**Background**

Small chip makers, sensor makers and laboratories cut finished wafers into dies. Their batches are too mixed for a fully automatic line, but hand-aligned saws are slow and depend on the operator. They need an automatic wafer dicing saw with one blade. The operator loads and unloads each wafer; the machine aligns and cuts it. We expect to sell 120 a year. It is a premium product: accuracy and running time count for more than price.

**Goals**

- Cut 150 mm wafers, 0.675 mm thick, on taped film frames. A later change to 200 mm wafers should not need new axes.
- Cut at least 4 wafers an hour at 2 mm die pitch and 50 mm/s feed, with loading.
- Place each cut within 0.01 mm of the middle of its street.
- Turn the blade at up to 35,000 rpm, with at least 1.2 kW.
- Keep the blade out of reach until it has stopped.
- Survive a loss of mains or compressed air without damage.

**Constraints**

- Film frame: bore 194 mm, flats 212 mm, outside 228 mm, 1.2 mm thick.
- Hub blade: 55.56 mm, bore 19.05 mm. Dressing board: 75 x 25 x 1 mm.
- Installed size at most 1.2 m wide, 1.4 m deep and 2.1 m high. It must roll through a door 1.0 m wide; attachments may come off.
- Mass at most 900 kg.
- Wafer loaded 800 to 1000 mm above the floor, its middle no more than 400 mm from the front.
- Clean room at 22 °C, two shifts, with water and silicon slurry at the cut.
- Supplies: 200 V three-phase from a 20 A outlet, air at 0.55 MPa, deionised water and coolant, all fluids on G1/4. Exhaust duct 76 mm, drain G1.
- Electrics to IEC 60204-1. Finger gaps of at least 25 mm (ISO 13854) wherever anything moves within reach of the loading hands.

**Design reasoning**

**What the cut demands**

At 2 mm pitch a 150 mm wafer takes 75 cuts each way, 150 in all. The mean chord is 118 mm; with 25 mm of run-in and run-out, a cut lasts 143 / 50 = 2.9 s. Lifting, returning and stepping add about 1 s, so cutting takes about 10 minutes. With 2 minutes for loading and alignment, that makes 5 wafers an hour.

The forces are small. What matters is the path from blade to wafer: 0.01 mm of error anywhere in it uses up the whole allowance.

**Who moves: the wafer or the blade**

I could stack feed, index and rotation under the wafer and hold the spindle still. All that turns with the table reaches 150 mm from its axis, so with 25 mm finger gaps the chamber must be 350 mm deep. An index stroke of 220 mm makes that 570 mm, and the drives below need covers that seal in two directions.

So the table only feeds (X, 450 mm) and turns. The spindle indexes (Y, 220 mm) and plunges (Z, 36 mm) from behind a stainless wall. That leaves one straight slot under the table and an opening each in the wall for spindle and microscope, and the chamber is about 370 mm deep inside. X runs across the front, which leaves the wafer's middle 325 mm from the operator's edge, at a height of 900 mm.

**Keeping the cabinet out of the accuracy**

Rails bolted to the cabinet frame would follow every twist of an uneven floor. Instead, a ribbed cast-iron base, T-shaped in plan, carries all the axes: Y on the stem, X on the cross. It stands on three pads, is bolted to the two front ones and lies free on the rear one, so a twist of the welded frame hardly strains it.

**Axes**

- X: a 400 W servo on a 20 x 10 ball screw. Thrust is 2π x 0.9 x 1.27 / 0.010 = 718 N, and 450 mm/s needs 2,700 rpm.
- Y: an 86 mm stepper on a 5 mm lead, with a glass scale under the carriage, so that screw error can be corrected.
- Z: a 60 mm stepper on a 2 mm lead, with a spring brake. At half its holding torque it gives 2π x 0.9 x 0.415 / 0.002 = 1,170 N, against about 340 N for an estimated 35 kg of slide, spindle and microscope.
- Theta: a direct-drive motor. A worm drive with one arc-minute of backlash would skew a street by 0.00029 x 150 = 0.044 mm from end to end.

The microscope rides on the Z slide beside the spindle, 110 mm from the blade along X, so viewing and cutting share one Y scale.

**A spindle that runs on air**

Ball bearings would reach the speed, but they wear and vibrate behind a blade 0.04 mm thick. I choose air bearings: a 32 mm shaft in two bronze bushes with 0.015 mm gaps. The motor gives 0.48 N m, which is 1.5 kW at 30,000 rpm, and runs to 40,000.

The thrust disc sits 26.5 mm behind the blade. If the shaft runs 10 K warmer than the housing, that length grows by 0.003 mm; a disc 300 mm back would let the blade move 0.031 mm. The housing is ferritic 430 stainless, which expands like the hardened 420 shaft.

Its underside is cut flat 24 mm below the axis. A new blade touching the chuck's plane leaves 27.8 - 24 = 3.8 mm under it.

If the air fails, a 3 l receiver behind a non-return valve feeds the bearings. Falling from 0.5 to 0.25 MPa it gives 7.5 normal litres; at a mean of 79 l/min that lasts 5.7 s. The inverter brakes the spindle in 4 s.

**Holding the wafer**

Suction through a porous alumina plate holds the tape under all but the outer 1.1 mm of the wafer, where open grooves would leave small dies unsupported. The chuck lifts off without tools, because suction also holds it to the table. Two air-driven clamps hold the frame with its underside 3 mm below the chuck's face. They slide on rods and index 32 mm outward for the larger frame. A dressing board lies outside the frame, level with the chuck.

**Slurry on one side, drives on the other**

The pan's slot has a 43.5 mm coaming. Bellows and table cover span it and hang 20 mm below its edge on both sides. Where the spindle passes the wall, an acetal shutter floats 2 mm sideways, so the cabinet cannot push the spindle; a polyurethane wiper strips the slurry off. The microscope's sheet-metal hood and sleeve fill its opening but for the room that Z needs; there the exhaust draws air toward the wet side. A chute leads offcuts into a side box with a drawer.

A hinged acrylic cover closes over the blade. A spring keeps its lock shut, and the solenoid is fed only when both contactors are out and a monitor finds the spindle at rest.

**Processes for 120 a year**

- Main base, Y bed, Y carriage and Z column are sand castings. They get 1° draft outside, 1.5° in the pockets and 4 mm of machining stock top and bottom. Smaller iron pieces are milled from continuously cast bar.
- Panels, pan and walls are laser-cut and mostly folded, which needs no tools of their own. Wet sheet metal is 304 stainless; pan, chute and scrap box are TIG-welded watertight.
- The spindle's housing and shaft are turned, ground and honed. Both bushes are bonded on one mandrel, so their bores line up.
- Rails, screws, motors, scale, valves, drives, controller, optics and monitor are bought.

**Order of assembly**

Weld and coat the frame, then fit electrics and air units. Build and square the axes on the base outside the cabinet, slide it in from the front and bolt it down. Fit pan, walls, table cover, bellows and table. Pass spindle and microscope through the wall, then add blade, nozzles, console, covers, panels and scrap box.

**Check against the brief**

- 150 mm wafers, frame, blade and dressing board: met, with a 176 mm chuck inside the frame's 194 mm bore, a 19.042 mm seat for the blade and one 25.2 mm wide for the board.
- 200 mm later: strokes met, but X carries the blade's middle only 2 mm past the wafer's edge. It needs a larger chuck, the dressing table taken off, and a loading position 15 mm further in, set in the controller, to keep the finger gap at the pan's end.
- 4 wafers an hour: to be tested; 5 calculated, without the spindle's restart for each wafer.
- Cut within 0.01 mm: to be tested. I estimate 0.013 mm of blade drift during warm-up, so the controller lets the saw warm up and realigns it before the first cut.
- 35,000 rpm and 1.2 kW: met by rating, at 40,000 and 1.5 kW. The first critical speed, estimated at 48,000 rpm, is to be tested.
- Blade out of reach: met at the cover, missed at the mouth where the table runs in. Beside the clamps a hand can pass under the cover's edge, and the blade is about 170 mm inside. So the controller stops the spindle for every loading. Before release, the loading place needs a lid that closes all its open sides and stays locked until blade and axes are at rest. Whether a restart for each wafer, with its renewed drift, fits into the 15 - 12 = 3 minutes to spare at 4 wafers an hour has to be tested.
- Loss of air or mains: to be tested for either alone, missed for both at once. Plant air still reaches the bearings if only the mains fail. If the compressor stops too, the spindle coasts for at least 2,600 J / 110 W = 24 s on 5.7 s of air, as no braking without mains is in the model yet. Before release, the inverter must brake on the spindle's own energy, or the receiver must grow.
- Installed size: met, at 1.05 x 1.23 x 1.85 m. Door: met, at 0.89 m with the scrap box off; the chute sets that width.
- Mass: 750 kg estimated, to be weighed. Each caster carries 300 kg, so three would bear it.
- Loading height and reach: met, at 900 and 325 mm.
- Supply: met, at 12 of 20 A. Fluid ports, duct and drain: met, at G1/4, 76 mm and G1. Air pressure: not shown. The bearings need 0.5 of the 0.55 MPa, so the losses in filters, non-return valve and hoses have to be worked out.
- IEC 60204-1: to be tested.
- Clean room and two shifts: open. Particles from the cabinet's vents have to be measured, and the life of screws, rails, bellows and drag chain calculated.
- Finger gaps: met at the pan's end, with 28 mm to all that turns. Missed at the cover's edge, which the dressing table passes with only 10.5 mm, at the blade set-up sensor beside the table, which it passes with about 9 mm, and at the clamps, whose fingers close on the frame. Before release, the safety circuit must let head, table and clamps move only while the lid over the loading place is locked. The model still lacks this lid, its lock and the interlocks that go with it.

One hose to the nozzles bends to a 15 mm radius with the head right back, where 18 is usual; its length or path must change before release, and I will watch it on the first machine.

design.py (build123d, millimetres) builds the pieces and their assembly, and ends with product, the parts list, where each made piece names the folder of its shop programs. Its other words: bodies: what moves as one, the first standing still; joins: how the copies of a body hold; joints: a tree, each at 0 in the pose drawn; stops: copies that meet at the end of a range; loops: pins that close a linkage; couples: gears, screws, belts and cables; cables: drawn only; order: each copy with the way it comes from, and how far; show: about six seconds of the product at work; along: threaded on before the wire is fixed; slings: cloth or cord fast to two bodies; bends: pressed aside as the other moves; yearly: how many are made in a year; spec: the ratings, loads, sizes and flows of such a product; drives: what moves each axis; tools: tool points with their payload; unit: two parts of one bought reducer or screw; harnesses: wires and cables with their ends, holds and runs, cut to length. Part 1 of 12:

FILE: design.py
"""Automatic wafer dicing saw: one air spindle on Y and Z, a porous chuck on X and theta, loaded by hand.

The rear face is y = 0 and the operator stands at +y. Left and right are the operator's: right is x = 0.
"""
import math
from functools import cache
from itertools import combinations, cycle

from build123d import *


# ---------------------------------------------------------------- sizes
WIDTH, DEPTH, HEIGHT = 860, 1172, 1235
SKIRT_Z, DECK_Z, EAVE_Z = 58, 910, 1210          # lower edge of the panels, top of the deck's side, lower edge of the roof
REAR_SEAM_Z, SIDE_SEAM_Z, SEAM = 478, 568, 3
ROOF_SEAM_X, BOX_Y, BOX_Z = 345, 168, 897        # the breaker box
WALL_Y, RIM_Y, FRAME_Y, APRON_Y = 660, 1035, 1050, 1105
SHEET, THICK_SHEET, PLATE, TAPPED_PLATE = 1.5, 2, 3, 4
FOLD, INSET, CORNER_GAP = 12, 15, 0.2            # depth of a panel's folds; from the skin to the frame; between folds that meet

TUBE, TUBE_WALL, TUBE_R = 30, 4, 5
RIGHT_X, LEFT_X, CENTRE_X = INSET, WIDTH - INSET - TUBE, 348
INNER_X = CENTRE_X - TUBE
REAR_Y, MID_Y, FRONT_Y = INSET, WALL_Y - TUBE, FRAME_Y - TUBE
BAY_X, BAY_Y = RIGHT_X + TUBE, REAR_Y + TUBE
SILL_Z, SILL_TOP, FLOOR_Y, FLOOR_Z = 127, 187, 110, 191
MID_RAIL_Z, DECK_RAIL_Z, TOP_RAIL_Z = 450, 875, 1195
DRIVE_RAIL_Z, BOX_RAIL_Z = (600, 1076), 640
RIM_Z, FRAME_TOP = DECK_RAIL_Z + TUBE, TOP_RAIL_Z + TUBE
SHELF_ARM_Y = (578, 628)
BEAM_X, BEAM_Z, BEAM_W, BEAM_H = (60, 660), 300, 50, 100

BASE_Z, BASE_TOP, BASE_WALL = 420, 578, 24
DRAFT, CAST_R, CAST_STOCK, SHOULDER = (1, 1.5), 8, 4, (8, 3)  # outside and in pockets; the shoulder that a rail is set against
STEM_X, STEM_Y = (365, 755), 55
CROSS_X, CROSS_Y = (55, 805), (695, 1010)
BASE_PADS = [(85, 980), (685, 980), (548, 155)]
PAD_D, PAD_CHAMFER = 40, 1

TABLE_X, TABLE_Y, CHUCK_Z = 200, 850, 900        # middle of the chuck's face, at the loading end
BLADE_X, BLADE_Y, BLADE_Z = 548, 850, 958        # middle of the blade
X_RANGE, Y_RANGE, Z_RANGE, THETA_RANGE = (0, 450), (-110, 110), (-33, 3), (-190, 190)
X_GAUGE, Y_GAUGE, Z_GAUGE = 190, 200, 150        # between the rails
X_SCREW_Z, Y_SCREW_Z, Y_BED_Z = 570, 734, 700
X_MOTOR_X, Y_MOTOR_Y, Z_MOTOR_Z = 140, 105, 1112
X_LEAD, Y_LEAD, Z_LEAD = 10, 5, 2
CARRIAGE_Y, CARRIAGE_TOP = 400, 795
COLUMN_X, COLUMN_Y = 652, 430                    # the Z screw, in the plane of the Z rails

BLADE_D, BLADE_BORE = 55.56, 19.05               # hub blade
SPINDLE_D, SPINDLE_FLAT, JOURNAL_D, BUSH_D, AIR_GAP = 76, 24, 32, 42, 0.015
NOSE_Y, FLAT_END_Y, TAIL_Y = -16, -312, -450
ROOT_R = 0.7                                     # at the root of a hardened shoulder
WAFER_D, CHUCK_FACE_D, CHUCK_D, CHUCK_H = 150, 160, 176, 18
PAN_X, PAN_Z, COAMING_Z = (47, 813), 760, 805
PAN_END_X, PAN_END_HALF = 20, 165                # between the posts the pan reaches out, to stay over 25 from all that turns with the table (ISO 13854)
COVER_X, COVER_R, GLAZING = (352, 655), 30, 5
CONSOLE_Y, CONSOLE_Z, CONSOLE_SEAM_X = 1168, 908, 392
EXHAUST_X, EXHAUST_Z, EXHAUST_D = 736, 1145, 76
FAN_X, FAN_Z = 652, 994
LARGE_WAY, SMALL_WAY, FINE_WAY, GLAND_D = 50, 20, 8, 20  # holes for grommets; thread of a gland
TIE_SLOT, TIE_BRIDGE = (7, 4), 6                 # two slots for a cable tie 4.8 wide, and the bridge between them
TOWER_X, TOWER_Y = 785, 60
MONITOR_X, MONITOR_Y = 511, 160

X, Y, Z = Vector(1, 0, 0), Vector(0, 1, 0), Vector(0, 0, 1)
CUT, UPRIGHT = Mode.SUBTRACT, (Align.CENTER, Align.CENTER, Align.MIN)
HERE = Location()
TABLE = Pos(TABLE_X, TABLE_Y, CHUCK_Z)
HEAD = Pos(BLADE_X, BLADE_Y, BLADE_Z)

# Metric screws: pitch, clearance hole, counterbore, head of ISO 4762, its key, head of ISO 7380, its key
METRIC = {3: (0.5, 3.4, 6.5, 5.5, 2.5, 5.7, 2), 4: (0.7, 4.5, 8, 7, 3, 7.6, 2.5), 5: (0.8, 5.5, 9.5, 8.5, 4, 9.5, 3),
          6: (1, 6.6, 11, 10, 5, 10.5, 4), 8: (1.25, 9, 14, 13, 6, 14, 5), 10: (1.5, 11, 17.5, 16, 8, 17.5, 6), 12: (1.75, 13.5, 20, 18, 10, 21, 8)}
CLINCH = {3: (4.2, 6.3, 1.5), 4: (5.4, 7.9, 2), 6: (8.7, 11, 4)}  # self-clinching nut: its hole, its body and height
BONDING_WASHER, TOOTHED = "toothed lock washer DIN 6798 A 4.3", {4: (4.3, 8, 0.5)}  # bore, outside, thickness
PLUG_L, DOWEL_D, DOWEL_L, STANDOFF_D = 2.4, 8, 24, 4.2
DOWEL_DEPTH, DOWEL_SLOT = 14, (10, 8.02, 3.5)  # in the upper piece; the second dowel's slot: length, width 8 F7, corner radius
NUT = {3: (5.5, 2.4), 4: (7, 3.2), 5: (8, 4.7)}  # ISO 4032: across the flats, height

IVORY, OLIVE = "#c6c4ba paint", "#4a4234 paint"
PAINTED, FRAME_STEEL = ("steel DC01", IVORY), ("mild steel S235", IVORY)
ZINCED, YELLOW_ZINCED = ("steel DC01", "zinc steel"), ("steel DC01", "#a89050 zinc steel")
STAINLESS, HARD_STAINLESS = ("stainless steel 304", "stainless steel"), ("stainless steel 420", "stainless steel")
BLACK_STAINLESS = ("stainless steel 304", "#1d1f26 paint")
IRON, BLACK_STEEL = ("cast iron GJL-300", "#1e1e20 paint"), ("mild steel S235", "blackened steel")
ALUMINIUM, AMBER = ("aluminium 6061-T6", "aluminium"), ("acrylic", "clear #b07c00 plastic")
BRONZE = ("bronze CuSn12", "bronze")

# ---------------------------------------------------------------- parts list, screws and joins
# Screws on the carriages, the table and the spindle are set with medium thread locker
PIECES, PLACES, BODY_OF, HARDWARE, DOWELLED, SLOTTED, BRIDGES, FIXINGS, JOINS = {}, {}, {}, {}, {}, {}, {}, [], []


def listed(name, entry, places, body):
    """Enters copies of a piece in the parts list; body is one name, or one for each copy."""
    PIECES.setdefault(name, entry)
    names = []
    for k, place in enumerate(places):
        PLACES.setdefault(name, []).append(place)
        names.append(f"{name}-{len(PLACES[name])}")
        BODY_OF[names[-1]] = body if isinstance(body, str) else body[k]
    return names


def made(name, stuff, *places, body="frame", **more):
    return listed(name, {"folder": name.lower().replace(" ", "_"), "material": stuff[0], "finish": stuff[1], **more}, places, body)


def bought(name, what, finish, grams, *places, body="frame", **more):
    return listed(name, {"bought": what, "finish": finish, "grams": grams, **more}, places, body)


def standard(name, what, places, body="frame"):
    return listed(name, {"bought": what, "finish": "stainless steel"}, places, body)


def copies(name):
    """The copies that a name stands for: all of a piece, or the one that is numbered."""
    return [name] if name in BODY_OF else [f"{name}-{k + 1}" for k in range(len(PLACES[name]))]


def place_of(copy):
    name, _, number = copy.rpartition("-")
    return PLACES[name][int(number) - 1]


def join(first, second, how):
    """Joins copies pair by pair, or each of the first to the one second."""
    ones, others = copies(first), copies(second)
    JOINS.extend([one, others[k * len(others) // len(ones)], how] for k, one in enumerate(ones))


def way_out(copy):
    return Plane(place_of(copy)).z_dir


def fitted_in(names, sheet, how="press", side=1):
    """Nuts, studs and grommets that a sheet is given before it goes into the machine; they come along their z, from side."""
    for name in names:
        join(name, sheet, how)
        HARDWARE.setdefault(copies(sheet)[0], {}).setdefault((how, *[round(side * v, 6) + 0.0 for v in way_out(name)]), []).append(name)


def fix(screw, grip, through, into, way, points, datum=HERE, sunk=0, wall=None, clinch=0, bonded=False, clear=None):
    """A set of screws, driven along way from points under their heads: clear through the grip, tapped beyond it, or with nuts if they go into nothing.
    sunk is the depth of the counterbore, wall the thickness of a piece that is tapped right through, and clinch that of a sheet with clinch nuts.
    clear is the hole that a bought part is sold with, if not that of ISO 273.
    Studs are clinched into their sheet, and their nuts take the place of the heads. A bonded sheet is earthed by toothed washers that bite through its paint."""
    kind, size = screw.split()
    d, length = map(int, size[1:].split("x"))
    places = [datum * Plane(origin=point, z_dir=-way).location for point in points]
    through, into = ([copy for name in ([names] if isinstance(names, str) else names) for copy in copies(name)] for names in (through, into))
    body, beyond, bore, nuts = BODY_OF[(into or through)[0]], [at * Pos(0, 0, -grip - clinch) for at in places], d, []
    washers = []
    if bonded:
        washers = bought("Bonding washer", BONDING_WASHER, "stainless steel", 0.15, *places, body=body, material="stainless spring steel 301")
        places, grip = [at * Pos(0, 0, TOOTHED[d][2]) for at in places], grip + TOOTHED[d][2]
    if kind == "Stud":
        fitted_in(standard(f"Stud {size}", f"STUD {size}", beyond, body), into[0], side=-1)
        names = standard(f"Nut M{d}", f"ISO4032 M{d}", places, body)
    else:
        names = standard(f"{kind} screw {size}", {"Cap": "ISO4762 ", "Button": "ISO7380 "}[kind] + size, places, body)
        if clinch:
            bore = CLINCH[d][0]
            fitted_in(standard(f"Clinch nut M{d}", f"CLINCH M{d}", [at * Rot(180, 0, 0) for at in beyond], body), into[0])
        elif not into:
            nuts = standard(f"Nut M{d}", f"ISO4032 M{d}", [at * Rot(180, 0, 0) for at in beyond], body)
    FIXINGS.append({"d": d, "length": length, "grip": grip, "through": through, "into": into, "places": places, "sunk": sunk, "wall": wall or clinch,
                    "clear": clear or METRIC[d][1], "bore": bore, "tapped": not clinch, "copies": names, "nuts": nuts, "washers": washers})


def screws_in(name, role):
    """Each screw that passes "through" a piece or goes "into" it, with its place in the piece's own coordinates."""
    found = {}
    for fixing in FIXINGS:
        for copy in set(fixing[role]) & set(copies(name)):
            for place in fixing["places"]:
                seat = Plane(place_of(copy).inverse() * place)
                found[tuple(round(v, 2) + 0.0 for v in (*seat.origin, *seat.z_dir))] = fixing, seat.origin, -seat.z_dir
    return [found[key] for key in sorted(found)]


def tapped_depth(fixing):
    return fixing["grip"] + fixing["wall"] if fixing["wall"] else fixing["length"] + 3 * METRIC[fixing["d"]][0]


def screw_holes(name):
    """Drills the dowel holes, clearance holes, counterbores and tapped holes of a piece."""
    drills = [Solid.make_cylinder(DOWEL_D / 2, DOWEL_L / 2 + DOWEL_DEPTH, Plane(at).offset(-DOWEL_L / 2)) for at in DOWELLED.get(name, [])]
    for fixing, at, way in screws_in(name, "through"):
        clear, counterbore = fixing["clear"], METRIC[fixing["d"]][2]
        drills.append(Solid.make_cylinder(clear / 2, fixing["grip"], Plane(at, z_dir=way)))
        if fixing["sunk"]:
            drills.append(Solid.make_cylinder(counterbore / 2, fixing["sunk"], Plane(at, z_dir=-way)))
    for fixing, at, way in screws_in(name, "into"):
        drills.append(Solid.make_cylinder(fixing["bore"] / 2, tapped_depth(fixing), Plane(at, z_dir=way)))
    if drills:
        add(drills, mode=CUT)


def tie_slots(name):
    """Cuts a slot on each side of every bridge that a harness is tied to."""
    punch = extrude(outline(rectangle(both(TIE_SLOT[0] / 2), both(TIE_SLOT[1] / 2), 1)), amount=TAPPED_PLATE, both=True, mode=Mode.PRIVATE)
    with Locations(*[place_of(f"{name}-1").inverse() * at * Pos(0, v, 0) for at in BRIDGES[name] for v in both((TIE_BRIDGE + TIE_SLOT[1]) / 2)]):
        add(punch, mode=CUT)


def thread(d, pitch, start, end, male=False):
    return {"male": male, "d": d, "pitch": pitch, "from": list(start), "to": list(end)}


def screwed(fittings, *pieces):
    """Lists the tapped holes that threaded fittings go into: in one piece, or in one each."""
    for fitting, piece in zip(fittings, cycle(pieces)):
        male, copy = PIECES[fitting.rpartition("-")[0]]["threads"][0], copies(piece)[0]
        hole = thread(male["d"], male["pitch"], *[[round(v, 3) + 0.0 for v in (place_of(copy).inverse() * place_of(fitting) * Pos(*male[end])).position] for end in ("from", "to")])
        holes = PIECES[copy.rpartition("-")[0]].setdefault("threads", [])
        holes += [hole] * (hole not in holes)
    return fittings


# ---------------------------------------------------------------- features
def facing(at, way, x_dir=None):
    """A place whose z points along way."""
    return Plane(origin=at, z_dir=way, x_dir=x_dir).location


def grid(xs, ys, zs):
    xs, ys, zs = (v if isinstance(v, (list, tuple, range)) else [v] for v in (xs, ys, zs))
    return [(x, y, z) for x in xs for y in ys for z in zs]


def both(half, middle=0):
    return middle - half, middle + half


def polar(radius, angles):
    return [(radius * math.cos(math.radians(a)), radius * math.sin(math.radians(a))) for a in angles]


def rectangle(us, vs, r=0):
    return [(us[0], vs[0], r), (us[1], vs[0], r), (us[1], vs[1], r), (us[0], vs[1], r)]


def outline(points):
    """A sketch through corners (u, v) or (u, v, radius)."""
    with BuildSketch() as sketch:
        Polygon(*[point[:2] for point in points], align=None)
        for u, v, r in (point for point in points if len(point) > 2 and point[2]):
            fillet(sketch.vertices().sort_by_distance((u, v, 0))[0], r)
    return sketch.sketch


def section_plane(axis, at):
    """Sketches across X are drawn in (y, z), across Y in (x, z), across Z in (x, y)."""
    return Plane.YZ.offset(at) if axis == X else Plane.XZ.offset(-at) if axis == Y else Plane.XY.offset(at)


def prism(axis, points, span, mode=Mode.ADD):
    extrude(section_plane(axis, span[0]) * outline(points), amount=span[1] - span[0], dir=axis, mode=mode)


def drafted(axis, points, start, end, mode=Mode.ADD):
    """A casting's body, which narrows from the parting at start, or a pocket, which narrows from its mouth to a rounded floor."""
    plane, way = section_plane(axis, start), axis * math.copysign(1, end - start)
    face = plane * outline(points).face()
    shape = extrude(face if face.normal_at().dot(way) > 0 else -face, amount=abs(end - start), taper=DRAFT[mode == CUT], mode=Mode.PRIVATE).solid()
    add(shape.fillet(CAST_R, shape.edges().group_by(Axis((0, 0, 0), way))[-1]) if mode == CUT else shape, mode=mode)


def block(xs, ys, zs, mode=Mode.ADD):
    with Locations((min(xs), min(ys), min(zs))):
        Box(abs(xs[1] - xs[0]), abs(ys[1] - ys[0]), abs(zs[1] - zs[0]), align=Align.MIN, mode=mode)


def rounds(axis, centres, d, span, mode=Mode.ADD):
    """Bosses or holes along an axis."""
    with BuildSketch(mode=Mode.PRIVATE) as sketch:
        with Locations(*centres):
            Circle(d / 2)
    extrude(section_plane(axis, span[0]) * sketch.sketch, amount=span[1] - span[0], dir=axis, mode=mode)


def disc(d, span, mode=Mode.ADD, axis=Z):
    rounds(axis, [(0, 0)], d, span, mode)


def drilling(d, start, end):
    add(Solid.make_cylinder(d / 2, (Vector(end) - Vector(start)).length, Plane(start, z_dir=Vector(end) - Vector(start))), mode=CUT)


def turned(profile, axis=Z, mode=Mode.ADD):
    """Revolves corners (radius, height) about the piece's Z or Y."""
    revolve((Plane.XZ if axis == Z else Plane.XY) * outline(profile), Axis((0, 0, 0), axis), mode=mode)


def bent_section(path, t):
    """The section of a sheet that lies to the left of path. A corner's third number is its inside radius, else t."""
    corners = [Vector(point[:2]) for point in path]
    ways = [(b - a).normalized() for a, b in zip(corners, corners[1:])]
    near, far = [], []
    for k, corner in enumerate(corners):
        before, after = ways[max(k - 1, 0)], ways[min(k, len(ways) - 1)]
        other = corner + Z.cross(before + after) * (t / (1 + before.dot(after)))
        r, turn = path[k][2] if len(path[k]) > 2 else t, before.cross(after).Z
        radii = (0, 0) if abs(turn) < 1e-9 else (r + t, r) if turn > 0 else (r, r + t)
        near.append((corner.X, corner.Y, radii[0]))
        far.append((other.X, other.Y, radii[1]))
    return near + far[::-1]


def strip(axis, path, span, t=SHEET):
    """Sheet whose bends all lie along one axis."""
    prism(axis, bent_section(path, t), span)


def tray(points, folds, t=SHEET, side=-1):
    """Sheet with its outer face on z = 0 and corners listed anticlockwise. folds gives, for the edge that follows a corner,
    its depth toward side, or (depth, lip, short at the start, short at the end); a lip turns inward if positive.
    Folds that meet run on past their bends, corner to corner, to be welded; that leaves a relief at the root."""
    corners = [Vector(point) for point in points]
    ways = [(b - a).normalized() for a, b in zip(corners, corners[1:] + corners[:1])]
    flat = []
    for k, corner in enumerate(corners):
        before, after = (2 * t * (edge % len(corners) in folds) for edge in (k - 1, k))
        flat.append(corner + (ways[k] * before - ways[k - 1] * after) / ways[k - 1].cross(ways[k]).Z)
    prism(Z, [(corner.X, corner.Y) for corner in flat], sorted((0, side * t)))
    for k, fold in folds.items():
        depth, lip, start, end = fold if isinstance(fold, tuple) else (fold, 0, 0, 0)
        path = [(3 * t, 0), (0, 0), (0, side * depth)] + [(lip, side * depth)] * bool(lip)
        plane = Plane(flat[k] + ways[k] * start - Z.cross(ways[k]) * 2 * t, x_dir=Z.cross(ways[k]), z_dir=ways[k])
        length = (flat[(k + 1) % len(flat)] - flat[k]).length - start - end
        extrude(plane * outline(bent_section(path[::-side], t)), amount=length, dir=ways[k])
        for other, at, out, short in ((k - 1, 0, -1, start), (k + 1, length, 1, end)):
            turn = ways[other % len(ways)].get_angle(ways[k])
            if other % len(ways) in folds and not short:
                extrude(plane.offset(at) * outline(rectangle((0, t), sorted((side * 2 * t, side * (depth - 2 * t * bool(lip)))))),
                        amount=t * math.tan(math.radians(turn / 2)) - CORNER_GAP, dir=ways[k] * out)


def bent_rod(points, d, radius, bore=0):
    """Rod or tube through points, with bends of one radius."""
    with BuildLine(mode=Mode.PRIVATE) as path:
        FilletPolyline(*points, radius=radius)
    with BuildSketch(Plane(points[0], z_dir=Vector(points[1]) - Vector(points[0])), mode=Mode.PRIVATE) as section:
        Circle(d / 2)
        if bore:
            Circle(bore / 2, mode=CUT)
    sweep(section.sketch, path.wire())


def hexagon(across, span, mode=Mode.ADD):
    with BuildSketch(Plane.XY.offset(span[0]), mode=Mode.PRIVATE) as sketch:
        RegularPolygon(across / 2, 6, major_radius=False)
    extrude(sketch.sketch, amount=span[1] - span[0], mode=mode)


def hinge_leaf(section, length, d, count, pinned):
    """One leaf of a hinge about Z, with every other knuckle; the pinned leaf carries the pin."""
    prism(Z, section, both(length / 2))
    disc(d, both(length / 2))
    step = length / count
    for k in range(pinned, count, 2):
        disc(d + 2.4, (k * step - length / 2 - 0.1, (k + 1) * step - length / 2 + 0.1), CUT)
    disc(d / 2 + 0.06 * (not pinned), both(length / 2), Mode.ADD if pinned else CUT)


@cache
def make_screw(kind, d, length):
    cap, cap_key, button, button_key = METRIC[d][3:]
    with BuildPart() as p:
        turned([(0, -length), (0.38 * d, -length), (d / 2, 0.12 * d - length), (d / 2, 0), (0, 0)])
        if kind == "Cap":
            turned([(0, 0), (cap / 2, 0), (cap / 2, 0.9 * d), (0.45 * cap, d), (0, d)])
            hexagon(cap_key, (0.45 * d, d), CUT)
        else:
            turned([(0, 0), (button / 2, 0), (button / 2, 0.08 * d), (0.455 * button, 0.22 * d), (0.4 * d, 0.55 * d), (0, 0.55 * d)])
            hexagon(button_key, (0.22 * d, 0.55 * d), CUT)
    return p.part


def make_nut(d):
    across, height = NUT[d]
    with BuildPart() as p:
        hexagon(across, (0, height))
        turned([(d / 2, 0), (across / 2 - 0.1, 0), (across, height / 2), (across / 2 - 0.1, height), (d / 2, height)], mode=Mode.INTERSECT)
    return p.part


def make_washer(bore, outside, t):
    with BuildPart() as p:
        turned(rectangle((bore / 2, outside / 2), (0, t)))
    return p.part


def make_clinch_nut(d):
    shank, body, height = CLINCH[d]
    with BuildPart() as p:
        turned([(d / 2, -0.9), (shank / 2, -0.9), (shank / 2, 0), (body / 2, 0), (body / 2, height), (d / 2, height)])
    return p.part


def make_stud(d, length):
    with BuildPart() as p:
        turned([(0, 0), (d / 2, 0), (d / 2, length - 0.12 * d), (0.38 * d, length), (0, length)])
    return p.part


def make_set_screw(d, length):
    with BuildPart() as p:
        turned([(0, -length), (0.38 * d, -length), (d / 2, 0.12 * d - length), (d / 2, 0), (0, 0)])
        hexagon(d / 2, (-0.4 * d, 0), CUT)
    return p.part


def make_dowel():
    r, end = DOWEL_D / 2 + 0.006, DOWEL_L / 2
    with BuildPart() as p:
        turned([(0, -end), (r - 0.4, -end), (r, 1.6 - end), (r, end - 1.6), (r - 0.4, end), (0, end)])
    return p.part


def dowels(lower, upper, hole_at, slot_at):
    """Two dowels, pressed into the lower piece at points on the underside of the upper.
    One enters a reamed hole and sets the place; the other enters a slot that points at that hole, and sets only the angle."""
    places = [place_of(f"{upper}-1") * Pos(at) for at in (hole_at, slot_at)]
    fitted_in(bought("Dowel", f"hardened dowel pin ISO 8734, {DOWEL_D} m6 x {DOWEL_L}", "steel", 9, *places, body=BODY_OF[f"{lower}-1"]), lower)
    DOWELLED[lower], DOWELLED[upper] = [place_of(f"{lower}-1").inverse() * at for at in places], [Pos(hole_at)]
    slot, (length, width, r) = Plane(slot_at, x_dir=Vector(hole_at) - Vector(slot_at)), DOWEL_SLOT
    SLOTTED[upper] = [(*tuple(slot.from_local_coords((u, v)))[:2], r) for u, v, _ in rectangle(both(length / 2), both(width / 2))]


def make_grommet(hole, t):
    r, lip = hole / 2, 2 + hole / 25
    with BuildPart() as p:
        turned([(r - lip, -t - 3), (r - 0.5, -t - 3), (r + lip / 3, -t), (r, -t), (r, 0), (r + lip, 0), (r + lip, 2, 1), (r - lip, 2, 0.8)])
    return p.part


def grommets(hole, t, sheet, *places):
    """Places are on the sheet's face."""
    fitted_in(bought(f"Grommet {hole}x{t:g}", f"rubber grommet for a hole of {hole} in sheet of up to {t:g}", "black rubber", round(hole ** 2 / 300, 1), *places,
                     body=BODY_OF[copies(sheet)[0]], material="rubber EPDM"), sheet, "snap")


def make_o_ring(bore, cord):
    with BuildPart() as p:
        Torus((bore + cord) / 2, cord / 2)
    return p.part


def o_rings(bore, cord, body, *places):
    return listed(f"O-ring {bore}x{cord:g}", {"bought": f"ORING {bore}x{cord:g}", "finish": "black rubber", "material": "rubber FKM"}, places, body)


def make_plug(d):
    with BuildPart() as p:
        disc(d - 0.04, (-PLUG_L, 0))
    return p.part


def plugs(d, piece, *places, how="glue"):
    """Bonded or brazed into the mouths of drillings; places are in the piece's own coordinates."""
    copy = copies(piece)[0]
    fitted_in(bought(f"Plug {d}", f"stainless sealing plug {d} x {PLUG_L}", "stainless steel", round(d ** 2 / 65, 2), *[place_of(copy) * at for at in places], body=BODY_OF[copy],
                     material="stainless steel 304"), copy, how)


def make_hose_nipple(tube):
    with BuildPart() as p:
        turned([(1.25, -4), (2.5, -4), (2.5, 0), (tube / 2, 4), (tube / 2, 12), (1.25, 12)])
        hexagon(7, (0, 4))
        disc(2.5, (0, 4), CUT)
    return p.part


def make_hose_elbow(tube):
    with BuildPart() as p:
        turned([(0, -4), (2.5, -4), (2.5, 0), (4, 0), (4, 12, 0.8), (0, 12)])
        rounds(X, [(0, 8)], tube, (0, 16))
        disc(2.5, (-4, 10), CUT)
        rounds(X, [(0, 8)], 2.4, (0, 16), CUT)
    return p.part


def fittings(kind, piece, *places, tube=6):
    """Nipples or elbows in a piece; places are in its own coordinates."""
    copy = copies(piece)[0]
    return screwed(bought(f"{'Hose' if tube == 6 else 'Small'} {kind}", {"nipple": "hose nipple", "elbow": "swivel elbow"}[kind] + f" M5 for tube {tube}", "stainless steel", tube / 2 if kind == "nipple" else 4,
                          *[place_of(copy) * at for at in places], body=BODY_OF[copy], threads=[thread(5, 0.8, (0, 0, 0), (0, 0, -4), male=True)]), copy)


def mouth(fitting):
    return place_of(fitting) * (Pos(0, 0, 12) if "nipple" in fitting else facing((16, 0, 8), X))


# ---------------------------------------------------------------- frame: welded tube, casters and feet
# Each member: its axis, its box (x, y, z), and the lowest corner of each copy
SPAN_X, SPAN_Y = LEFT_X - BAY_X, MID_Y - BAY_Y
MEMBERS = {
    "Side sill": (Y, (40, FRAME_Y - REAR_Y, 60), grid((RIGHT_X, LEFT_X - 10), REAR_Y, SILL_Z)),
    "Cross sill": (X, (SPAN_X - 20, 60, 60), grid(BAY_X + 10, (FLOOR_Y, 560, FRAME_Y - 60), SILL_Z)),
    "Right rear post": (Z, (TUBE, TUBE, FRAME_TOP - SILL_TOP), [(RIGHT_X, REAR_Y, SILL_TOP)]),
    "Left rear post": (Z, (TUBE, TUBE, FRAME_TOP - SILL_TOP), [(LEFT_X, REAR_Y, SILL_TOP)]),
    "Right mid post": (Z, (TUBE, TUBE, DECK_RAIL_Z - SILL_TOP), [(RIGHT_X, MID_Y, SILL_TOP)]),
    "Left mid post": (Z, (TUBE, TUBE, FRAME_TOP - SILL_TOP), [(LEFT_X, MID_Y, SILL_TOP)]),
    "Right front post": (Z, (TUBE, TUBE, RIM_Z - SILL_TOP), [(RIGHT_X, FRONT_Y, SILL_TOP)]),
    "Left front post": (Z, (TUBE, TUBE, RIM_Z - SILL_TOP), [(LEFT_X, FRONT_Y, SILL_TOP)]),
    "Beam leg": (Z, (BEAM_W, BEAM_W, BEAM_Z - FLOOR_Z), grid(BEAM_X, (115, 995), FLOOR_Z)),
    "Base beam": (Y, (BEAM_W, 995, BEAM_H), grid(BEAM_X, 50, BEAM_Z)),
    "Cross beam": (X, (BEAM_X[1] - BEAM_X[0] - BEAM_W, BEAM_W, BEAM_H), [(BEAM_X[0] + BEAM_W, 130, BEAM_Z)]),
    "Rear mid rail": (X, (SPAN_X, TUBE, TUBE), [(BAY_X, REAR_Y, MID_RAIL_Z)]),
    "Shelf cross rail": (X, (CENTRE_X - BAY_X, TUBE, TUBE), [(BAY_X, MID_Y, MID_RAIL_Z)]),
    "Centre post": (Z, (TUBE, TUBE, TOP_RAIL_Z - MID_RAIL_Z - TUBE), [(CENTRE_X, REAR_Y, MID_RAIL_Z + TUBE)]),
    "Drive rail": (Y, (TUBE, SPAN_Y, TUBE), grid(LEFT_X, BAY_Y, DRIVE_RAIL_Z)),
    "Side rail": (Y, (TUBE, SPAN_Y, TUBE), grid((RIGHT_X, INNER_X), BAY_Y, MID_RAIL_Z) + [(LEFT_X, BAY_Y, TOP_RAIL_Z)]),
    "Box rail": (Y, (TUBE, FRONT_Y - WALL_Y, TUBE), [(LEFT_X, WALL_Y, BOX_RAIL_Z)]),
    "Pan rail": (Y, (TUBE, FRONT_Y - WALL_Y, TUBE), [(RIGHT_X, WALL_Y, PAN_Z - 5 - TUBE)]),
    "Right deck rail": (Y, (TUBE, WALL_Y + 22 - BAY_Y, TUBE), [(RIGHT_X, BAY_Y, DECK_RAIL_Z)]),
    "Left deck rail": (Y, (TUBE, FRONT_Y - WALL_Y, TUBE), [(LEFT_X, WALL_Y, DECK_RAIL_Z)]),
    "Inner deck rail": (Y, (TUBE, MID_Y - REAR_Y, TUBE), [(INNER_X, REAR_Y, DECK_RAIL_Z)]),
    "Deck cross rail": (X, (INNER_X - BAY_X, TUBE, TUBE), grid(BAY_X, (BOX_Y - TUBE, MID_Y), DECK_RAIL_Z)),
    "Wall post": (Z, (TUBE, TUBE, FRAME_TOP - DECK_RAIL_Z), [(INNER_X, MID_Y, DECK_RAIL_Z)]),
    "Rear top rail": (X, (SPAN_X, TUBE, TUBE), [(BAY_X, REAR_Y, TOP_RAIL_Z)]),
    "Centre top rail": (Y, (2 * TUBE, SPAN_Y, TUBE), [(INNER_X, BAY_Y, TOP_RAIL_Z)]),
    "Wall rail": (X, (LEFT_X - CENTRE_X, TUBE, TUBE), [(CENTRE_X, MID_Y, TOP_RAIL_Z)]),
    "Apron stub": (Z, (TUBE, APRON_Y - INSET - FRAME_Y, SIDE_SEAM_Z - SKIRT_Z - 3 * SHEET), grid((RIGHT_X, LEFT_X), FRAME_Y, SKIRT_Z + SHEET)),
}
for name, (axis, size, corners) in MEMBERS.items():
    made(name, FRAME_STEEL, *map(Pos, corners))
# Members that butt are MIG-welded
BUTTS = [(copy, corner, size) for name, (axis, size, corners) in MEMBERS.items() for copy, corner in zip(copies(name), corners)]
for (one, a, p), (other, b, q) in combinations(BUTTS, 2):
    shared = sorted(min(a[k] + p[k], b[k] + q[k]) - max(a[k], b[k]) for k in range(3))
    if shared[0] == 0 and shared[1] >= 20:
        join(other, one, "weld")
# Middles of the members' faces, where screws go
RIGHT_MID, LEFT_MID, CENTRE_MID, INNER_MID = (x + TUBE / 2 for x in (RIGHT_X, LEFT_X, CENTRE_X, INNER_X))
REAR_MID, WALL_MID, FRONT_MID = (y + TUBE / 2 for y in (REAR_Y, MID_Y, FRONT_Y))
DECK_MID, TOP_MID = DECK_RAIL_Z + TUBE / 2, TOP_RAIL_Z + TUBE / 2
# A tube that is welded shut at both ends has a vent
VENT_D, VENT_AT = 4, 50
OPEN_ENDED = ("Side sill", "Base beam", "Apron stub", "Wall post", "Right deck rail", "Inner deck rail", "Right rear post", "Left rear post", "Left mid post", "Right front post", "Left front post")


def member(name):
    axis, size, _ = MEMBERS[name]
    along = [X, Y, Z].index(axis)
    w, h = (v for k, v in enumerate(size) if k != along)
    with BuildPart() as p:
        prism(axis, rectangle((0, w), (0, h), TUBE_R), (0, size[along]))
        prism(axis, rectangle((TUBE_WALL, w - TUBE_WALL), (TUBE_WALL, h - TUBE_WALL), TUBE_R - TUBE_WALL), (0, size[along]), CUT)
        if name == "Side sill":
            rounds(Z, [(w / 2, foot.position.Y - REAR_Y) for foot in FEET[::2]], 18, (0, TUBE_WALL), CUT)  # for the levelling screws
        if name not in OPEN_ENDED:
            with Locations(facing(Vector(size) / 2 + axis * (VENT_AT - size[along] / 2), Y if axis == Z else -Z)):
                Cylinder(VENT_D / 2, h / 2, align=UPRIGHT, mode=CUT)
        screw_holes(name)
    return p.part


def make_side_sill():
    return member("Side sill")


def make_cross_sill():
    return member("Cross sill")


def make_right_rear_post():
    return member("Right rear post")


def make_left_rear_post():
    return member("Left rear post")


def make_right_mid_post():
    return member("Right mid post")


def make_left_mid_post():
    return member("Left mid post")


def make_right_front_post():
    return member("Right front post")


def make_left_front_post():
    return member("Left front post")


def make_beam_leg():
    return member("Beam leg")


def make_base_beam():
    return member("Base beam")


def make_cross_beam():
    return member("Cross beam")


def make_rear_mid_rail():
    return member("Rear mid rail")


def make_shelf_cross_rail():
    return member("Shelf cross rail")


def make_centre_post():
    return member("Centre post")


def make_drive_rail():
    return member("Drive rail")


def make_side_rail():
    return member("Side rail")


def make_box_rail():
    return member("Box rail")


def make_right_deck_rail():
    return member("Right deck rail")


def make_pan_rail():
    return member("Pan rail")


def make_left_deck_rail():
    return member("Left deck rail")


def make_inner_deck_rail():
    return member("Inner deck rail")


def make_deck_cross_rail():
    return member("Deck cross rail")


def make_wall_post():
    return member("Wall post")


def make_rear_top_rail():
    return member("Rear top rail")


def make_centre_top_rail():
    return member("Centre top rail")


def make_wall_rail():
    return member("Wall rail")


def make_apron_stub():
    return member("Apron stub")


def make_floor_plate():
    with BuildPart() as p:
        prism(Z, rectangle((0, SPAN_X - 4), (0, FRAME_Y - 2 - FLOOR_Y), 3), (0, TAPPED_PLATE))
        tie_slots("Floor plate")
        screw_holes("Floor plate")
    return p.part


made("Floor plate", FRAME_STEEL, Pos(BAY_X + 2, FLOOR_Y, SILL_TOP))
join("Cross sill", "Floor plate", "weld")
join("Beam leg", "Floor plate", "weld")


def make_roof_pad():
    with BuildPart() as p:
        block(both(10), (0, SPAN_Y), (0, HEIGHT - THICK_SHEET - FRAME_TOP))
        screw_holes("Roof pad")
    return p.part


made("Roof pad", FRAME_STEEL, *map(Pos, grid((CENTRE_MID, LEFT_MID), BAY_Y, FRAME_TOP)))
join("Roof pad-1", "Centre top rail", "weld")
join("Roof pad-2", "Side rail-3", "weld")


def make_base_pad():
    with BuildPart() as p:
        disc(PAD_D, (0, BASE_Z - BEAM_Z - BEAM_H))
        chamfer(p.edges().sort_by(Axis.Z)[-1], PAD_CHAMFER)
        screw_holes("Base pad")
    return p.part


made("Base pad", FRAME_STEEL, *[Pos(x, y, BEAM_Z + BEAM_H) for x, y in BASE_PADS])
for pad, beam in zip(copies("Base pad"), copies("Base beam") + copies("Cross beam")):
    join(pad, beam, "weld")

CASTER_PLATE_T, CASTER_X, FOOT_X, FOOT_OFFSET = 16, 57, 35, -95
CASTER_H, FOOT_HOLES = SILL_Z - CASTER_PLATE_T, [(x, FOOT_OFFSET) for x in both(CASTER_X - FOOT_X)]
CASTERS = [Pos(x, y, CASTER_H) * Rot(0, 0, turn) for y, turn in ((200, 0), (860, 180)) for x in (CASTER_X, WIDTH - CASTER_X)]
FEET = [Pos(out * (CASTER_X - FOOT_X), 0, 0) * at * Pos(0, FOOT_OFFSET, -CASTER_H) for at, out in zip(CASTERS, (-1, 1, -1, 1))]


def make_caster_plate():
    with BuildPart() as p:
        prism(Z, rectangle(both(42), (FOOT_OFFSET - 25, 50), 5), (0, CASTER_PLATE_T))
        rounds(Z, FOOT_HOLES, 16, (0, CASTER_PLATE_T), CUT)
        screw_holes("Caster plate")
    return p.part


def make_caster():
    with BuildPart() as p:
        prism(Z, rectangle(both(40), both(40), 8), (-5, 0))
        disc(60, (-20, -5))
        for cheek in ((-23, -19), (19, 23)):
            prism(X, [(-20, -20), (-38, -84, 6), (-14, -90, 6), (20, -20)], cheek)
        rounds(X, [(-25, 37.5 - CASTER_H)], 75, both(16))
        rounds(X, [(-25, 37.5 - CASTER_H)], 12, both(23))
        screw_holes("Caster")
    return p.part


def make_levelling_foot():
    with BuildPart() as p:
        turned([(0, 0), (35, 0), (35, 8), (12, 18), (8, 18), (8, 165), (0, 165)])
        hexagon(24, (18, 30))
        hexagon(24, (CASTER_H - 13, CASTER_H))
    return p.part


made("Caster plate", FRAME_STEEL, *CASTERS, threads=[thread(16, 2, (x, y, 0), (x, y, CASTER_PLATE_T)) for x, y in FOOT_HOLES])
bought("Caster", "swivel caster 75 mm, 300 kg", "#2a2a2c plastic", 1100, *CASTERS)
bought("Levelling foot", "levelling foot M16 x 150 with lock nut", "blackened steel", 620, *FEET,
       threads=[thread(16, 2, (0, 0, CASTER_H), (0, 0, 165), male=True)])
for k, at in enumerate(CASTERS):
    join(f"Caster plate-{k + 1}", f"Side sill-{k % 2 + 1}", "weld")
    fix("Cap M8x16", 5, f"Caster-{k + 1}", f"Caster plate-{k + 1}", Z, grid(both(30), both(30), -5), at, wall=CASTER_PLATE_T)


# ---------------------------------------------------------------- guides, ball screws and motors, at catalogue sizes
# Rail: width, height, screw, grip, hole. Block: width, length, height over the rail's foot, hole spacing across and along.
GUIDE = {20: ((20, 17.5, "Cap M5x16", 9, 6), (44, 77, 30, 32, 36)), 15: ((15, 15, "Cap M4x16", 9.7, 4.5), (34, 61, 28, 26, 26))}
RAIL_PITCH = 60

# Screw: journal, drive end, start of the thread. Bearing unit: width, length, axis height, top, hole spacing. Nut: body, flange, flats, bolt circle, length.
SCREW = {20: ((15, 12, 89), (70, 27, 28, 20, 54), (36, 58, 44, 47, 50)), 12: ((10, 8, 87), (60, 25, 22, 17, 46), (24, 40, 30, 32, 35))}
COUPLING_SPAN, SCREW_START, BEARING_START, NUT_FLANGE, NUT_BRACKET_H = (16, 50), 34, 62, 10, 38
BEARING_BOLT = 6  # from each face of a fixed unit, BK15 and BK10; a floating unit has its two bolts in the middle
BUFFER_D, BUFFER_H, BUFFER_NECK, BUFFER_THREAD, BUFFER_STUD, BUFFER_HOLE = 20, 20, 14, (12, 1.75), 12, 17.5
LUG, LUG_SUNK, SENSOR_H, SENSOR_GAP = 20, 8, 7, 1.5
MOTOR_60 = [(-30, -12), (-12, -30), (12, -30), (30, -12), (30, 12), (12, 30), (-12, 30), (-30, 12)]


def rail(name, size, length):
    width, height = GUIDE[size][0][:2]
    with BuildPart() as p:
        block(both(length / 2), both(width / 2), (0, height))
        for side in (-1, 1):
            block(both(length / 2), (side * (width / 2 - 2), side * width / 2), (height - 9, height - 4), CUT)
        screw_holes(name)
    return p.part


def guide_block(name, size):
    (rail_w, rail_h, *_), (width, length, height, _, _) = GUIDE[size]
    with BuildPart() as p:
        block(both(length / 2 - 12), both(width / 2), (4.5, height))
        block(both(length / 2), both(width / 2 - 1), (4.5, height - 1))  # end caps with wipers
        rounds(X, [(0, height - 6)], 5, (0, length / 2 + 5))  # grease nipple
        block(both(length / 2), both(rail_w / 2 + 0.03), (0, rail_h + 0.03), CUT)
        for side in (-1, 1):
            block(both(length / 2), (side * (rail_w / 2 - 1.9), side * (rail_w / 2 + 1)), (rail_h - 8.97, rail_h - 4.03))
        screw_holes(name)
    return p.part


def guides(axis, size, length, rails, blocks, bed, carriage, screw, grip, sunk):
    """Two rails on their bed and four blocks under their carriage; blocks are measured along a rail from its middle."""
    what, (_, _, rail_screw, rail_grip, rail_hole), (_, _, height, across, along) = f"linear guide size {size} x {length}, two blocks", *GUIDE[size]
    bought(f"{axis} rail", what, "steel", round(length * {20: 2.2, 15: 1.45}[size]), *rails, body=BODY_OF[f"{bed}-1"])
    bought(f"{axis} block", what, "steel", {20: 300, 15: 180}[size], *[at * Pos(s, 0, 0) for at in rails for s in blocks], body=BODY_OF[f"{carriage}-1"])
    count = (length - 20) // RAIL_PITCH
    for copy in copies(f"{axis} rail"):
        fix(rail_screw, rail_grip, copy, bed, -Z, [((k - count / 2) * RAIL_PITCH, 0, rail_grip) for k in range(count + 1)], place_of(copy), sunk=9, clear=rail_hole)
    for copy in copies(f"{axis} block"):
        fix(screw, grip, carriage, copy, -Z, grid(both(along / 2), both(across / 2), height + grip), place_of(copy), sunk=sunk)


# A screw drive is drawn along z from its motor's face, with y pointing away from the bed.
def ball_screw(d, end, tail):
    journal, drive, start = SCREW[d][0]
    with BuildPart() as p:
        disc(drive, (SCREW_START, BEARING_START - 8))
        disc(journal, (BEARING_START - 8, BEARING_START))
        disc(journal - 0.04, (BEARING_START, end + tail))
        disc(d, (start + 0.02, end))
    return p.part


@cache
def lock_nut(d):
    with BuildPart() as p:
        prism(Z, rectangle(both(d / 2 + 2), both(d / 2 + 2), 5), (BEARING_START - 8, BEARING_START - 0.02))
        disc(SCREW[d][0][0], (0, BEARING_START), CUT)
    return p.part


def make_lock_nut():
    return lock_nut(20)


def make_z_lock_nut():
    return lock_nut(12)


def ball_nut(name, d):
    body, flange, flats, _, length = SCREW[d][2]
    with BuildPart() as p:
        disc(flange, (0, NUT_FLANGE))
        block(both(flange / 2), both(flats / 2), (0, NUT_FLANGE), Mode.INTERSECT)
        disc(body - 0.06, (NUT_FLANGE - length, 0))
        rounds(X, [(0, NUT_FLANGE / 2)], 6, (flange / 2 - 1, flange / 2 + 7))  # grease nipple
        disc(d + 0.06, (NUT_FLANGE - length, NUT_FLANGE), CUT)
        screw_holes(name)
    return p.part


def bearing_unit(name, d, length):
    width, _, height, top, spacing = SCREW[d][1]
    with BuildPart() as p:
        block(both(width / 2), (-height, 10), (0, length))
        block(both(spacing / 2 - 7), (10, top), (0, length))
        disc(SCREW[d][0][0], (0, length), CUT)
        screw_holes(name)
    return p.part


def coupling(d, motor_bore, screw_bore):
    with BuildPart() as p:
        disc(d, COUPLING_SPAN)
        turned(rectangle((d / 2 - 3, d / 2), (30, 36)), mode=CUT)
        disc(motor_bore, (COUPLING_SPAN[0], SCREW_START - 2), CUT)
        disc(screw_bore, (SCREW_START - 2, COUPLING_SPAN[1]), CUT)
    return p.part


def motor_shaft(d, back=30):
    with BuildPart() as p:
        disc(d, (-back, 30))
        disc(d + 8, (-24, -12))
    return p.part


def motor_bore(d, back=30):
    disc(d + 0.06, (-back - 0.5, 3), CUT)
    disc(d + 9, (-24.05, -11.95), CUT)


def screw_drive(axis, d, lead, end, datum, nut_at, lock, bracket, grams):
    """Screw, ball nut and lock nut of an axis."""
    seat = SCREW[d][0][0], 1, (0, 0, BEARING_START - 8), (0, 0, BEARING_START)
    what, rotor = f"ball screw {d} x {lead} x {end}, preloaded nut", f"{axis.lower()} screw"
    bought(f"{axis} screw", what, "steel", grams, datum, body=rotor, threads=[thread(*seat, male=True)])
    bought(lock, f"bearing lock nut M{seat[0]} x 1", "blackened steel", {20: 20, 12: 9}[d], datum, body=rotor, threads=[thread(*seat)])
    bought(f"{axis} nut", what, "steel", {20: 380, 12: 120}[d], datum * Pos(0, 0, nut_at), body=BODY_OF[bracket])
    screw = {20: "Cap M5x20", 12: "Cap M4x16"}[d]
    fix(screw, NUT_FLANGE, f"{axis} nut", bracket, -Z, [(u, v, nut_at + NUT_FLANGE) for u, v in polar(SCREW[d][2][3] / 2, (30, 150, 210, 330))], datum)


@cache
def make_fixed_bearing():
    return bearing_unit("Fixed bearing", 20, SCREW[20][1][1])


def make_floating_bearing():
    return bearing_unit("Floating bearing", 20, 20)


def make_coupling():
    return coupling(34, 14, 12)


def make_nut_bracket():
    with BuildPart() as p:
        block(both(32), (-24, NUT_BRACKET_H), (-40, 0))
        disc(SCREW[20][2][0], (-40, 0), CUT)
        screw_holes("Nut bracket")
    return p.part


def make_buffer():
    with BuildPart() as p:
        stud, neck, r = BUFFER_THREAD[0] / 2, BUFFER_NECK / 2, BUFFER_D / 2
        turned([(0, -BUFFER_STUD), (stud, -BUFFER_STUD), (stud, 0), (neck, 0), (neck, SENSOR_H + 1), (r, SENSOR_H + 1), (r, BUFFER_H, 1), (0, BUFFER_H)])
        hexagon(8, (BUFFER_H - 6, BUFFER_H), CUT)
    return p.part


def lug_height(size):
    """From a carriage on guides of that size to just over the limit sensors."""
    return GUIDE[size][1][2] - SENSOR_H - SENSOR_GAP


def stop_lug(name, size):
    h = lug_height(size)
    with BuildPart() as p:
        turned([(0, 0), (LUG / 2, 0), (LUG / 2, h - 0.5), (LUG / 2 - 0.5, h), (0, h)])
        screw_holes(name)
    return p.part


def make_stop_lug():
    return stop_lug("Stop lug", 20)


def make_z_stop_lug():
    return stop_lug("Z stop lug", 15)


def make_limit_sensor():
    with BuildPart() as p:
        block(both(12), both(4), (0, SENSOR_H))
        screw_holes("Limit sensor")
    return p.part


# ---------------------------------------------------------------- main base
BASE = Pos(0, 0, BASE_TOP)
X_DRIVE = facing((X_MOTOR_X, TABLE_Y, X_SCREW_Z), X, Y)
Y_DRIVE = facing((BLADE_X, Y_MOTOR_Y, Y_SCREW_Z), Y, -X)
Z_DRIVE = facing((COLUMN_X, COLUMN_Y, Z_MOTOR_Z), -Z, -Y)
X_SCREW_END, Y_SCREW_END, Z_SCREW_END = 632, 475, 215
TROUGH_Y, TROUGH_Z, BASE_UNDER = both(50, TABLE_Y), X_SCREW_Z - 36 - BASE_TOP, BASE_Z - BASE_TOP
BASE_BAYS, TROUGH_UNDER = range(160, 701, 180), TROUGH_Z - 18  # between the ribs of the cross
TROUGH_STEPS = [(CROSS_X[1] + 10, X_SCREW_Z - SCREW[20][1][2] - BASE_TOP), (X_MOTOR_X + 30, TROUGH_Z)]  # end and floor: for the bearings, for the motor
X_SHOULDER, Y_SHOULDER = ((at - SHOULDER[0], at) for at in (TABLE_Y - (X_GAUGE + GUIDE[20][0][0]) / 2, -(Y_GAUGE + GUIDE[20][0][0]) / 2))
# Three M16 eyes on top lift the base with all its axes, each bearing a quarter or more; one in the rear face draws it into the frame
EYE_THREAD, EYE_DEPTH = (16, 2), 32
LIFTING_EYES = [*[Pos(at) for at in ((STEM_X[1] - 19, STEM_Y + 19), (CROSS_X[0] + 19, CROSS_Y[0] + 19), (CROSS_X[1] - 19, CROSS_Y[1] - 19))], facing((460, STEM_Y, -110), -Y)]
EYE_HOLES = [(at.position, (at * Pos(0, 0, -EYE_DEPTH)).position) for at in LIFTING_EYES]
X_LUG_Y, Y_LUG_X, Z_LUG_Y = -129, -134, -46
STOP_REACH = (LUG + BUFFER_D) / 2
X_STOPS = [(TABLE_X + X_RANGE[0] - STOP_REACH, TABLE_Y + X_LUG_Y), (TABLE_X + X_RANGE[1] + STOP_REACH, TABLE_Y + X_LUG_Y)]
Y_STOPS = [(Y_LUG_X, CARRIAGE_Y + Y_RANGE[0] - STOP_REACH), (Y_LUG_X, CARRIAGE_Y + Y_RANGE[1] + STOP_REACH)]
Z_STOPS = [(Z_LUG_Y, BLADE_Z - CARRIAGE_TOP + Z_RANGE[0] - STOP_REACH), (Z_LUG_Y, BLADE_Z - CARRIAGE_TOP + Z_RANGE[1] + STOP_REACH)]


def main_base_casting():
    """A T in plan, ribbed and open underneath: the stem carries Y, the cross carries X."""
    (x0, x1), (y0, y1), (s0, s1), under = CROSS_X, CROSS_Y, STEM_X, BASE_UNDER - CAST_STOCK
    with BuildPart() as p:
        drafted(Z, [(s0, STEM_Y, 8), (s1, STEM_Y, 8), (s1, y0, 20), (x1, y0, 8), (x1, y1, 8), (x0, y1, 8), (x0, y0, 8), (s0, y0, 12)], SHOULDER[1] + CAST_STOCK, under)
        for xs in ((s0 + BASE_WALL, BLADE_X - 12), (BLADE_X + 12, s1 - BASE_WALL)):
            for ys in ((STEM_Y + BASE_WALL, 290), (310, 460), (480, y0)):
                drafted(Z, rectangle(xs, ys, 15), under, -30, CUT)
        for x, front in zip(BASE_BAYS, (50, BASE_WALL, BASE_WALL, 50)):
            for ys in ((y0 + BASE_WALL, TROUGH_Y[0] - 16), (TROUGH_Y[1] + 16, y1 - front)):
                drafted(Z, rectangle(both(81, x), ys, 15), under, -30, CUT)
            drafted(Z, rectangle(both(75, x), both(100, TABLE_Y), 15), under, TROUGH_UNDER, CUT)
    return p.part


def make_main_base():
    casting = main_base_casting()
    with BuildPart() as p:
        add(casting)
        block((0, WIDTH), (0, DEPTH), (BASE_UNDER, SHOULDER[1]), Mode.INTERSECT)
        for ys in ((0, X_SHOULDER[0]), (X_SHOULDER[1], DEPTH)):
            block((0, WIDTH), ys, (0, SHOULDER[1]), CUT)
        for end, floor in TROUGH_STEPS:  # trough of the X screw
            block((0, end), TROUGH_Y, (floor, 0), CUT)
        prism(Z, LEAD_GROOVE, (-LEAD_GROOVE_H, 0), CUT)
        rounds(Z, X_STOPS, BUFFER_THREAD[0], (-BUFFER_HOLE, 0), CUT)
        for ends in EYE_HOLES:
            drilling(EYE_THREAD[0], *ends)
        screw_holes("Main base")
    return p.part


made("Main base", ("cast iron GJL-300", "#4a4a4e paint"), BASE, threads=[thread(*EYE_THREAD, *ends) for ends in EYE_HOLES])
for pad, (x, y) in zip(copies("Base pad"), BASE_PADS[:2]):  # it lies free on the rear pad, so that the frame cannot strain it
    fix("Cap M12x110", 95, "Main base", pad, -Z, [(x, y, BASE_Z + 95)], sunk=BASE_TOP - BASE_Z - 95)

# ---------------------------------------------------------------- X axis
X_RAIL_MID, X_RAIL_L, X_CARRIAGE_H = 425, 700, 25
X_CARRIAGE_Z = BASE_TOP + GUIDE[20][1][2]
UNION_D, UNION_FLANGE_D, UNION_FLANGE, UNION_SUNK = 46, 70, 4, 6
THETA_PILOT_D, THETA_PILOT_H = 70, 4  # centres the theta motor on the union
HOSE_WAY_Y, HOSE_WAY_D = -98, 40  # down to the union
# Leads and hoses follow the carriage in a drag chain, which lies in a trough on the base; both its ends point along x
CHAIN_Y, CHAIN_R, CHAIN_INSIDE, CHAIN_OUTSIDE, CHAIN_END_L, CHAIN_TONGUE = 688, 75, (25, 18), (28, 23), 40, 22
CHAIN_WALL, CHAIN_SCREWS = (CHAIN_OUTSIDE[1] - CHAIN_INSIDE[1]) / 2, both(5, CHAIN_TONGUE / 2 - CHAIN_END_L)
CHAIN_TROUGH, CHAIN_TROUGH_HALF, CHAIN_TROUGH_H = (2, 275), CHAIN_OUTSIDE[0] / 2 + 2 * SHEET, 16
CHAIN_L, CHAIN_PITCH, CHAIN_LANES, COMB = 500, 25, (-6, 6.5), (12, 5, (2.5, 5))  # hoses and cables lie side by side, each tied to a tooth of the end's comb
CHAIN_BAND, CHAIN_END_W = 1.5, 42
JUNCTION_X, JUNCTION_Y = -220, -52  # the trough runs on as a tray for the plugs of the X and Y axes
CHAIN_ENDS = [Pos(410, CHAIN_Y, BASE_TOP + SHEET), Pos(TABLE_X - 35, CHAIN_Y, BASE_TOP + SHEET + 2 * CHAIN_R)]
X_MOTOR_SOCKETS, X_SOCKET_H = (-72, -100), 33  # power and encoder
LEAD_GROOVE, LEAD_GROOVE_H = rectangle(both(16, 616), (644, 734), 5), 5  # under the chain trough, for the far limit sensor
THETA_WINDOWS, THETA_SOCKET_R = (32, 82), 69  # over the carriage, and from the table's axis
ANCHOR_Y, ANCHOR_FOOT = 44, X_CARRIAGE_Z + X_CARRIAGE_H - CHAIN_ENDS[1].position.Z


def make_x_carriage():
    with BuildPart() as p:
        prism(Z, rectangle(both(105), both(140), 10), (0, X_CARRIAGE_H))
        disc(UNION_D, (0, X_CARRIAGE_H), CUT)
        disc(UNION_FLANGE_D + 2, (0, UNION_SUNK), CUT)
        disc(THETA_PILOT_D, (X_CARRIAGE_H - THETA_PILOT_H, X_CARRIAGE_H), CUT)
        rounds(Z, [(0, HOSE_WAY_Y)], HOSE_WAY_D, (0, X_CARRIAGE_H), CUT)
        screw_holes("X carriage")
    return p.part


def make_chain_end():
    with BuildPart() as p:
        block((-CHAIN_END_L, 0), both(CHAIN_END_W / 2), (0, CHAIN_OUTSIDE[1]))
        block((-CHAIN_END_L, 0), both(CHAIN_INSIDE[0] / 2), (CHAIN_WALL, CHAIN_WALL + CHAIN_INSIDE[1]), CUT)
        block((-CHAIN_END_L, CHAIN_TONGUE - CHAIN_END_L), both(CHAIN_INSIDE[0] / 2), (CHAIN_WALL, CHAIN_OUTSIDE[1]), CUT)
        length, width, zs = COMB
        for y in CHAIN_LANES:
            block((-CHAIN_END_L - length, 2 - CHAIN_END_L), both(width / 2, y), zs)
        screw_holes("Chain end")
    return p.part
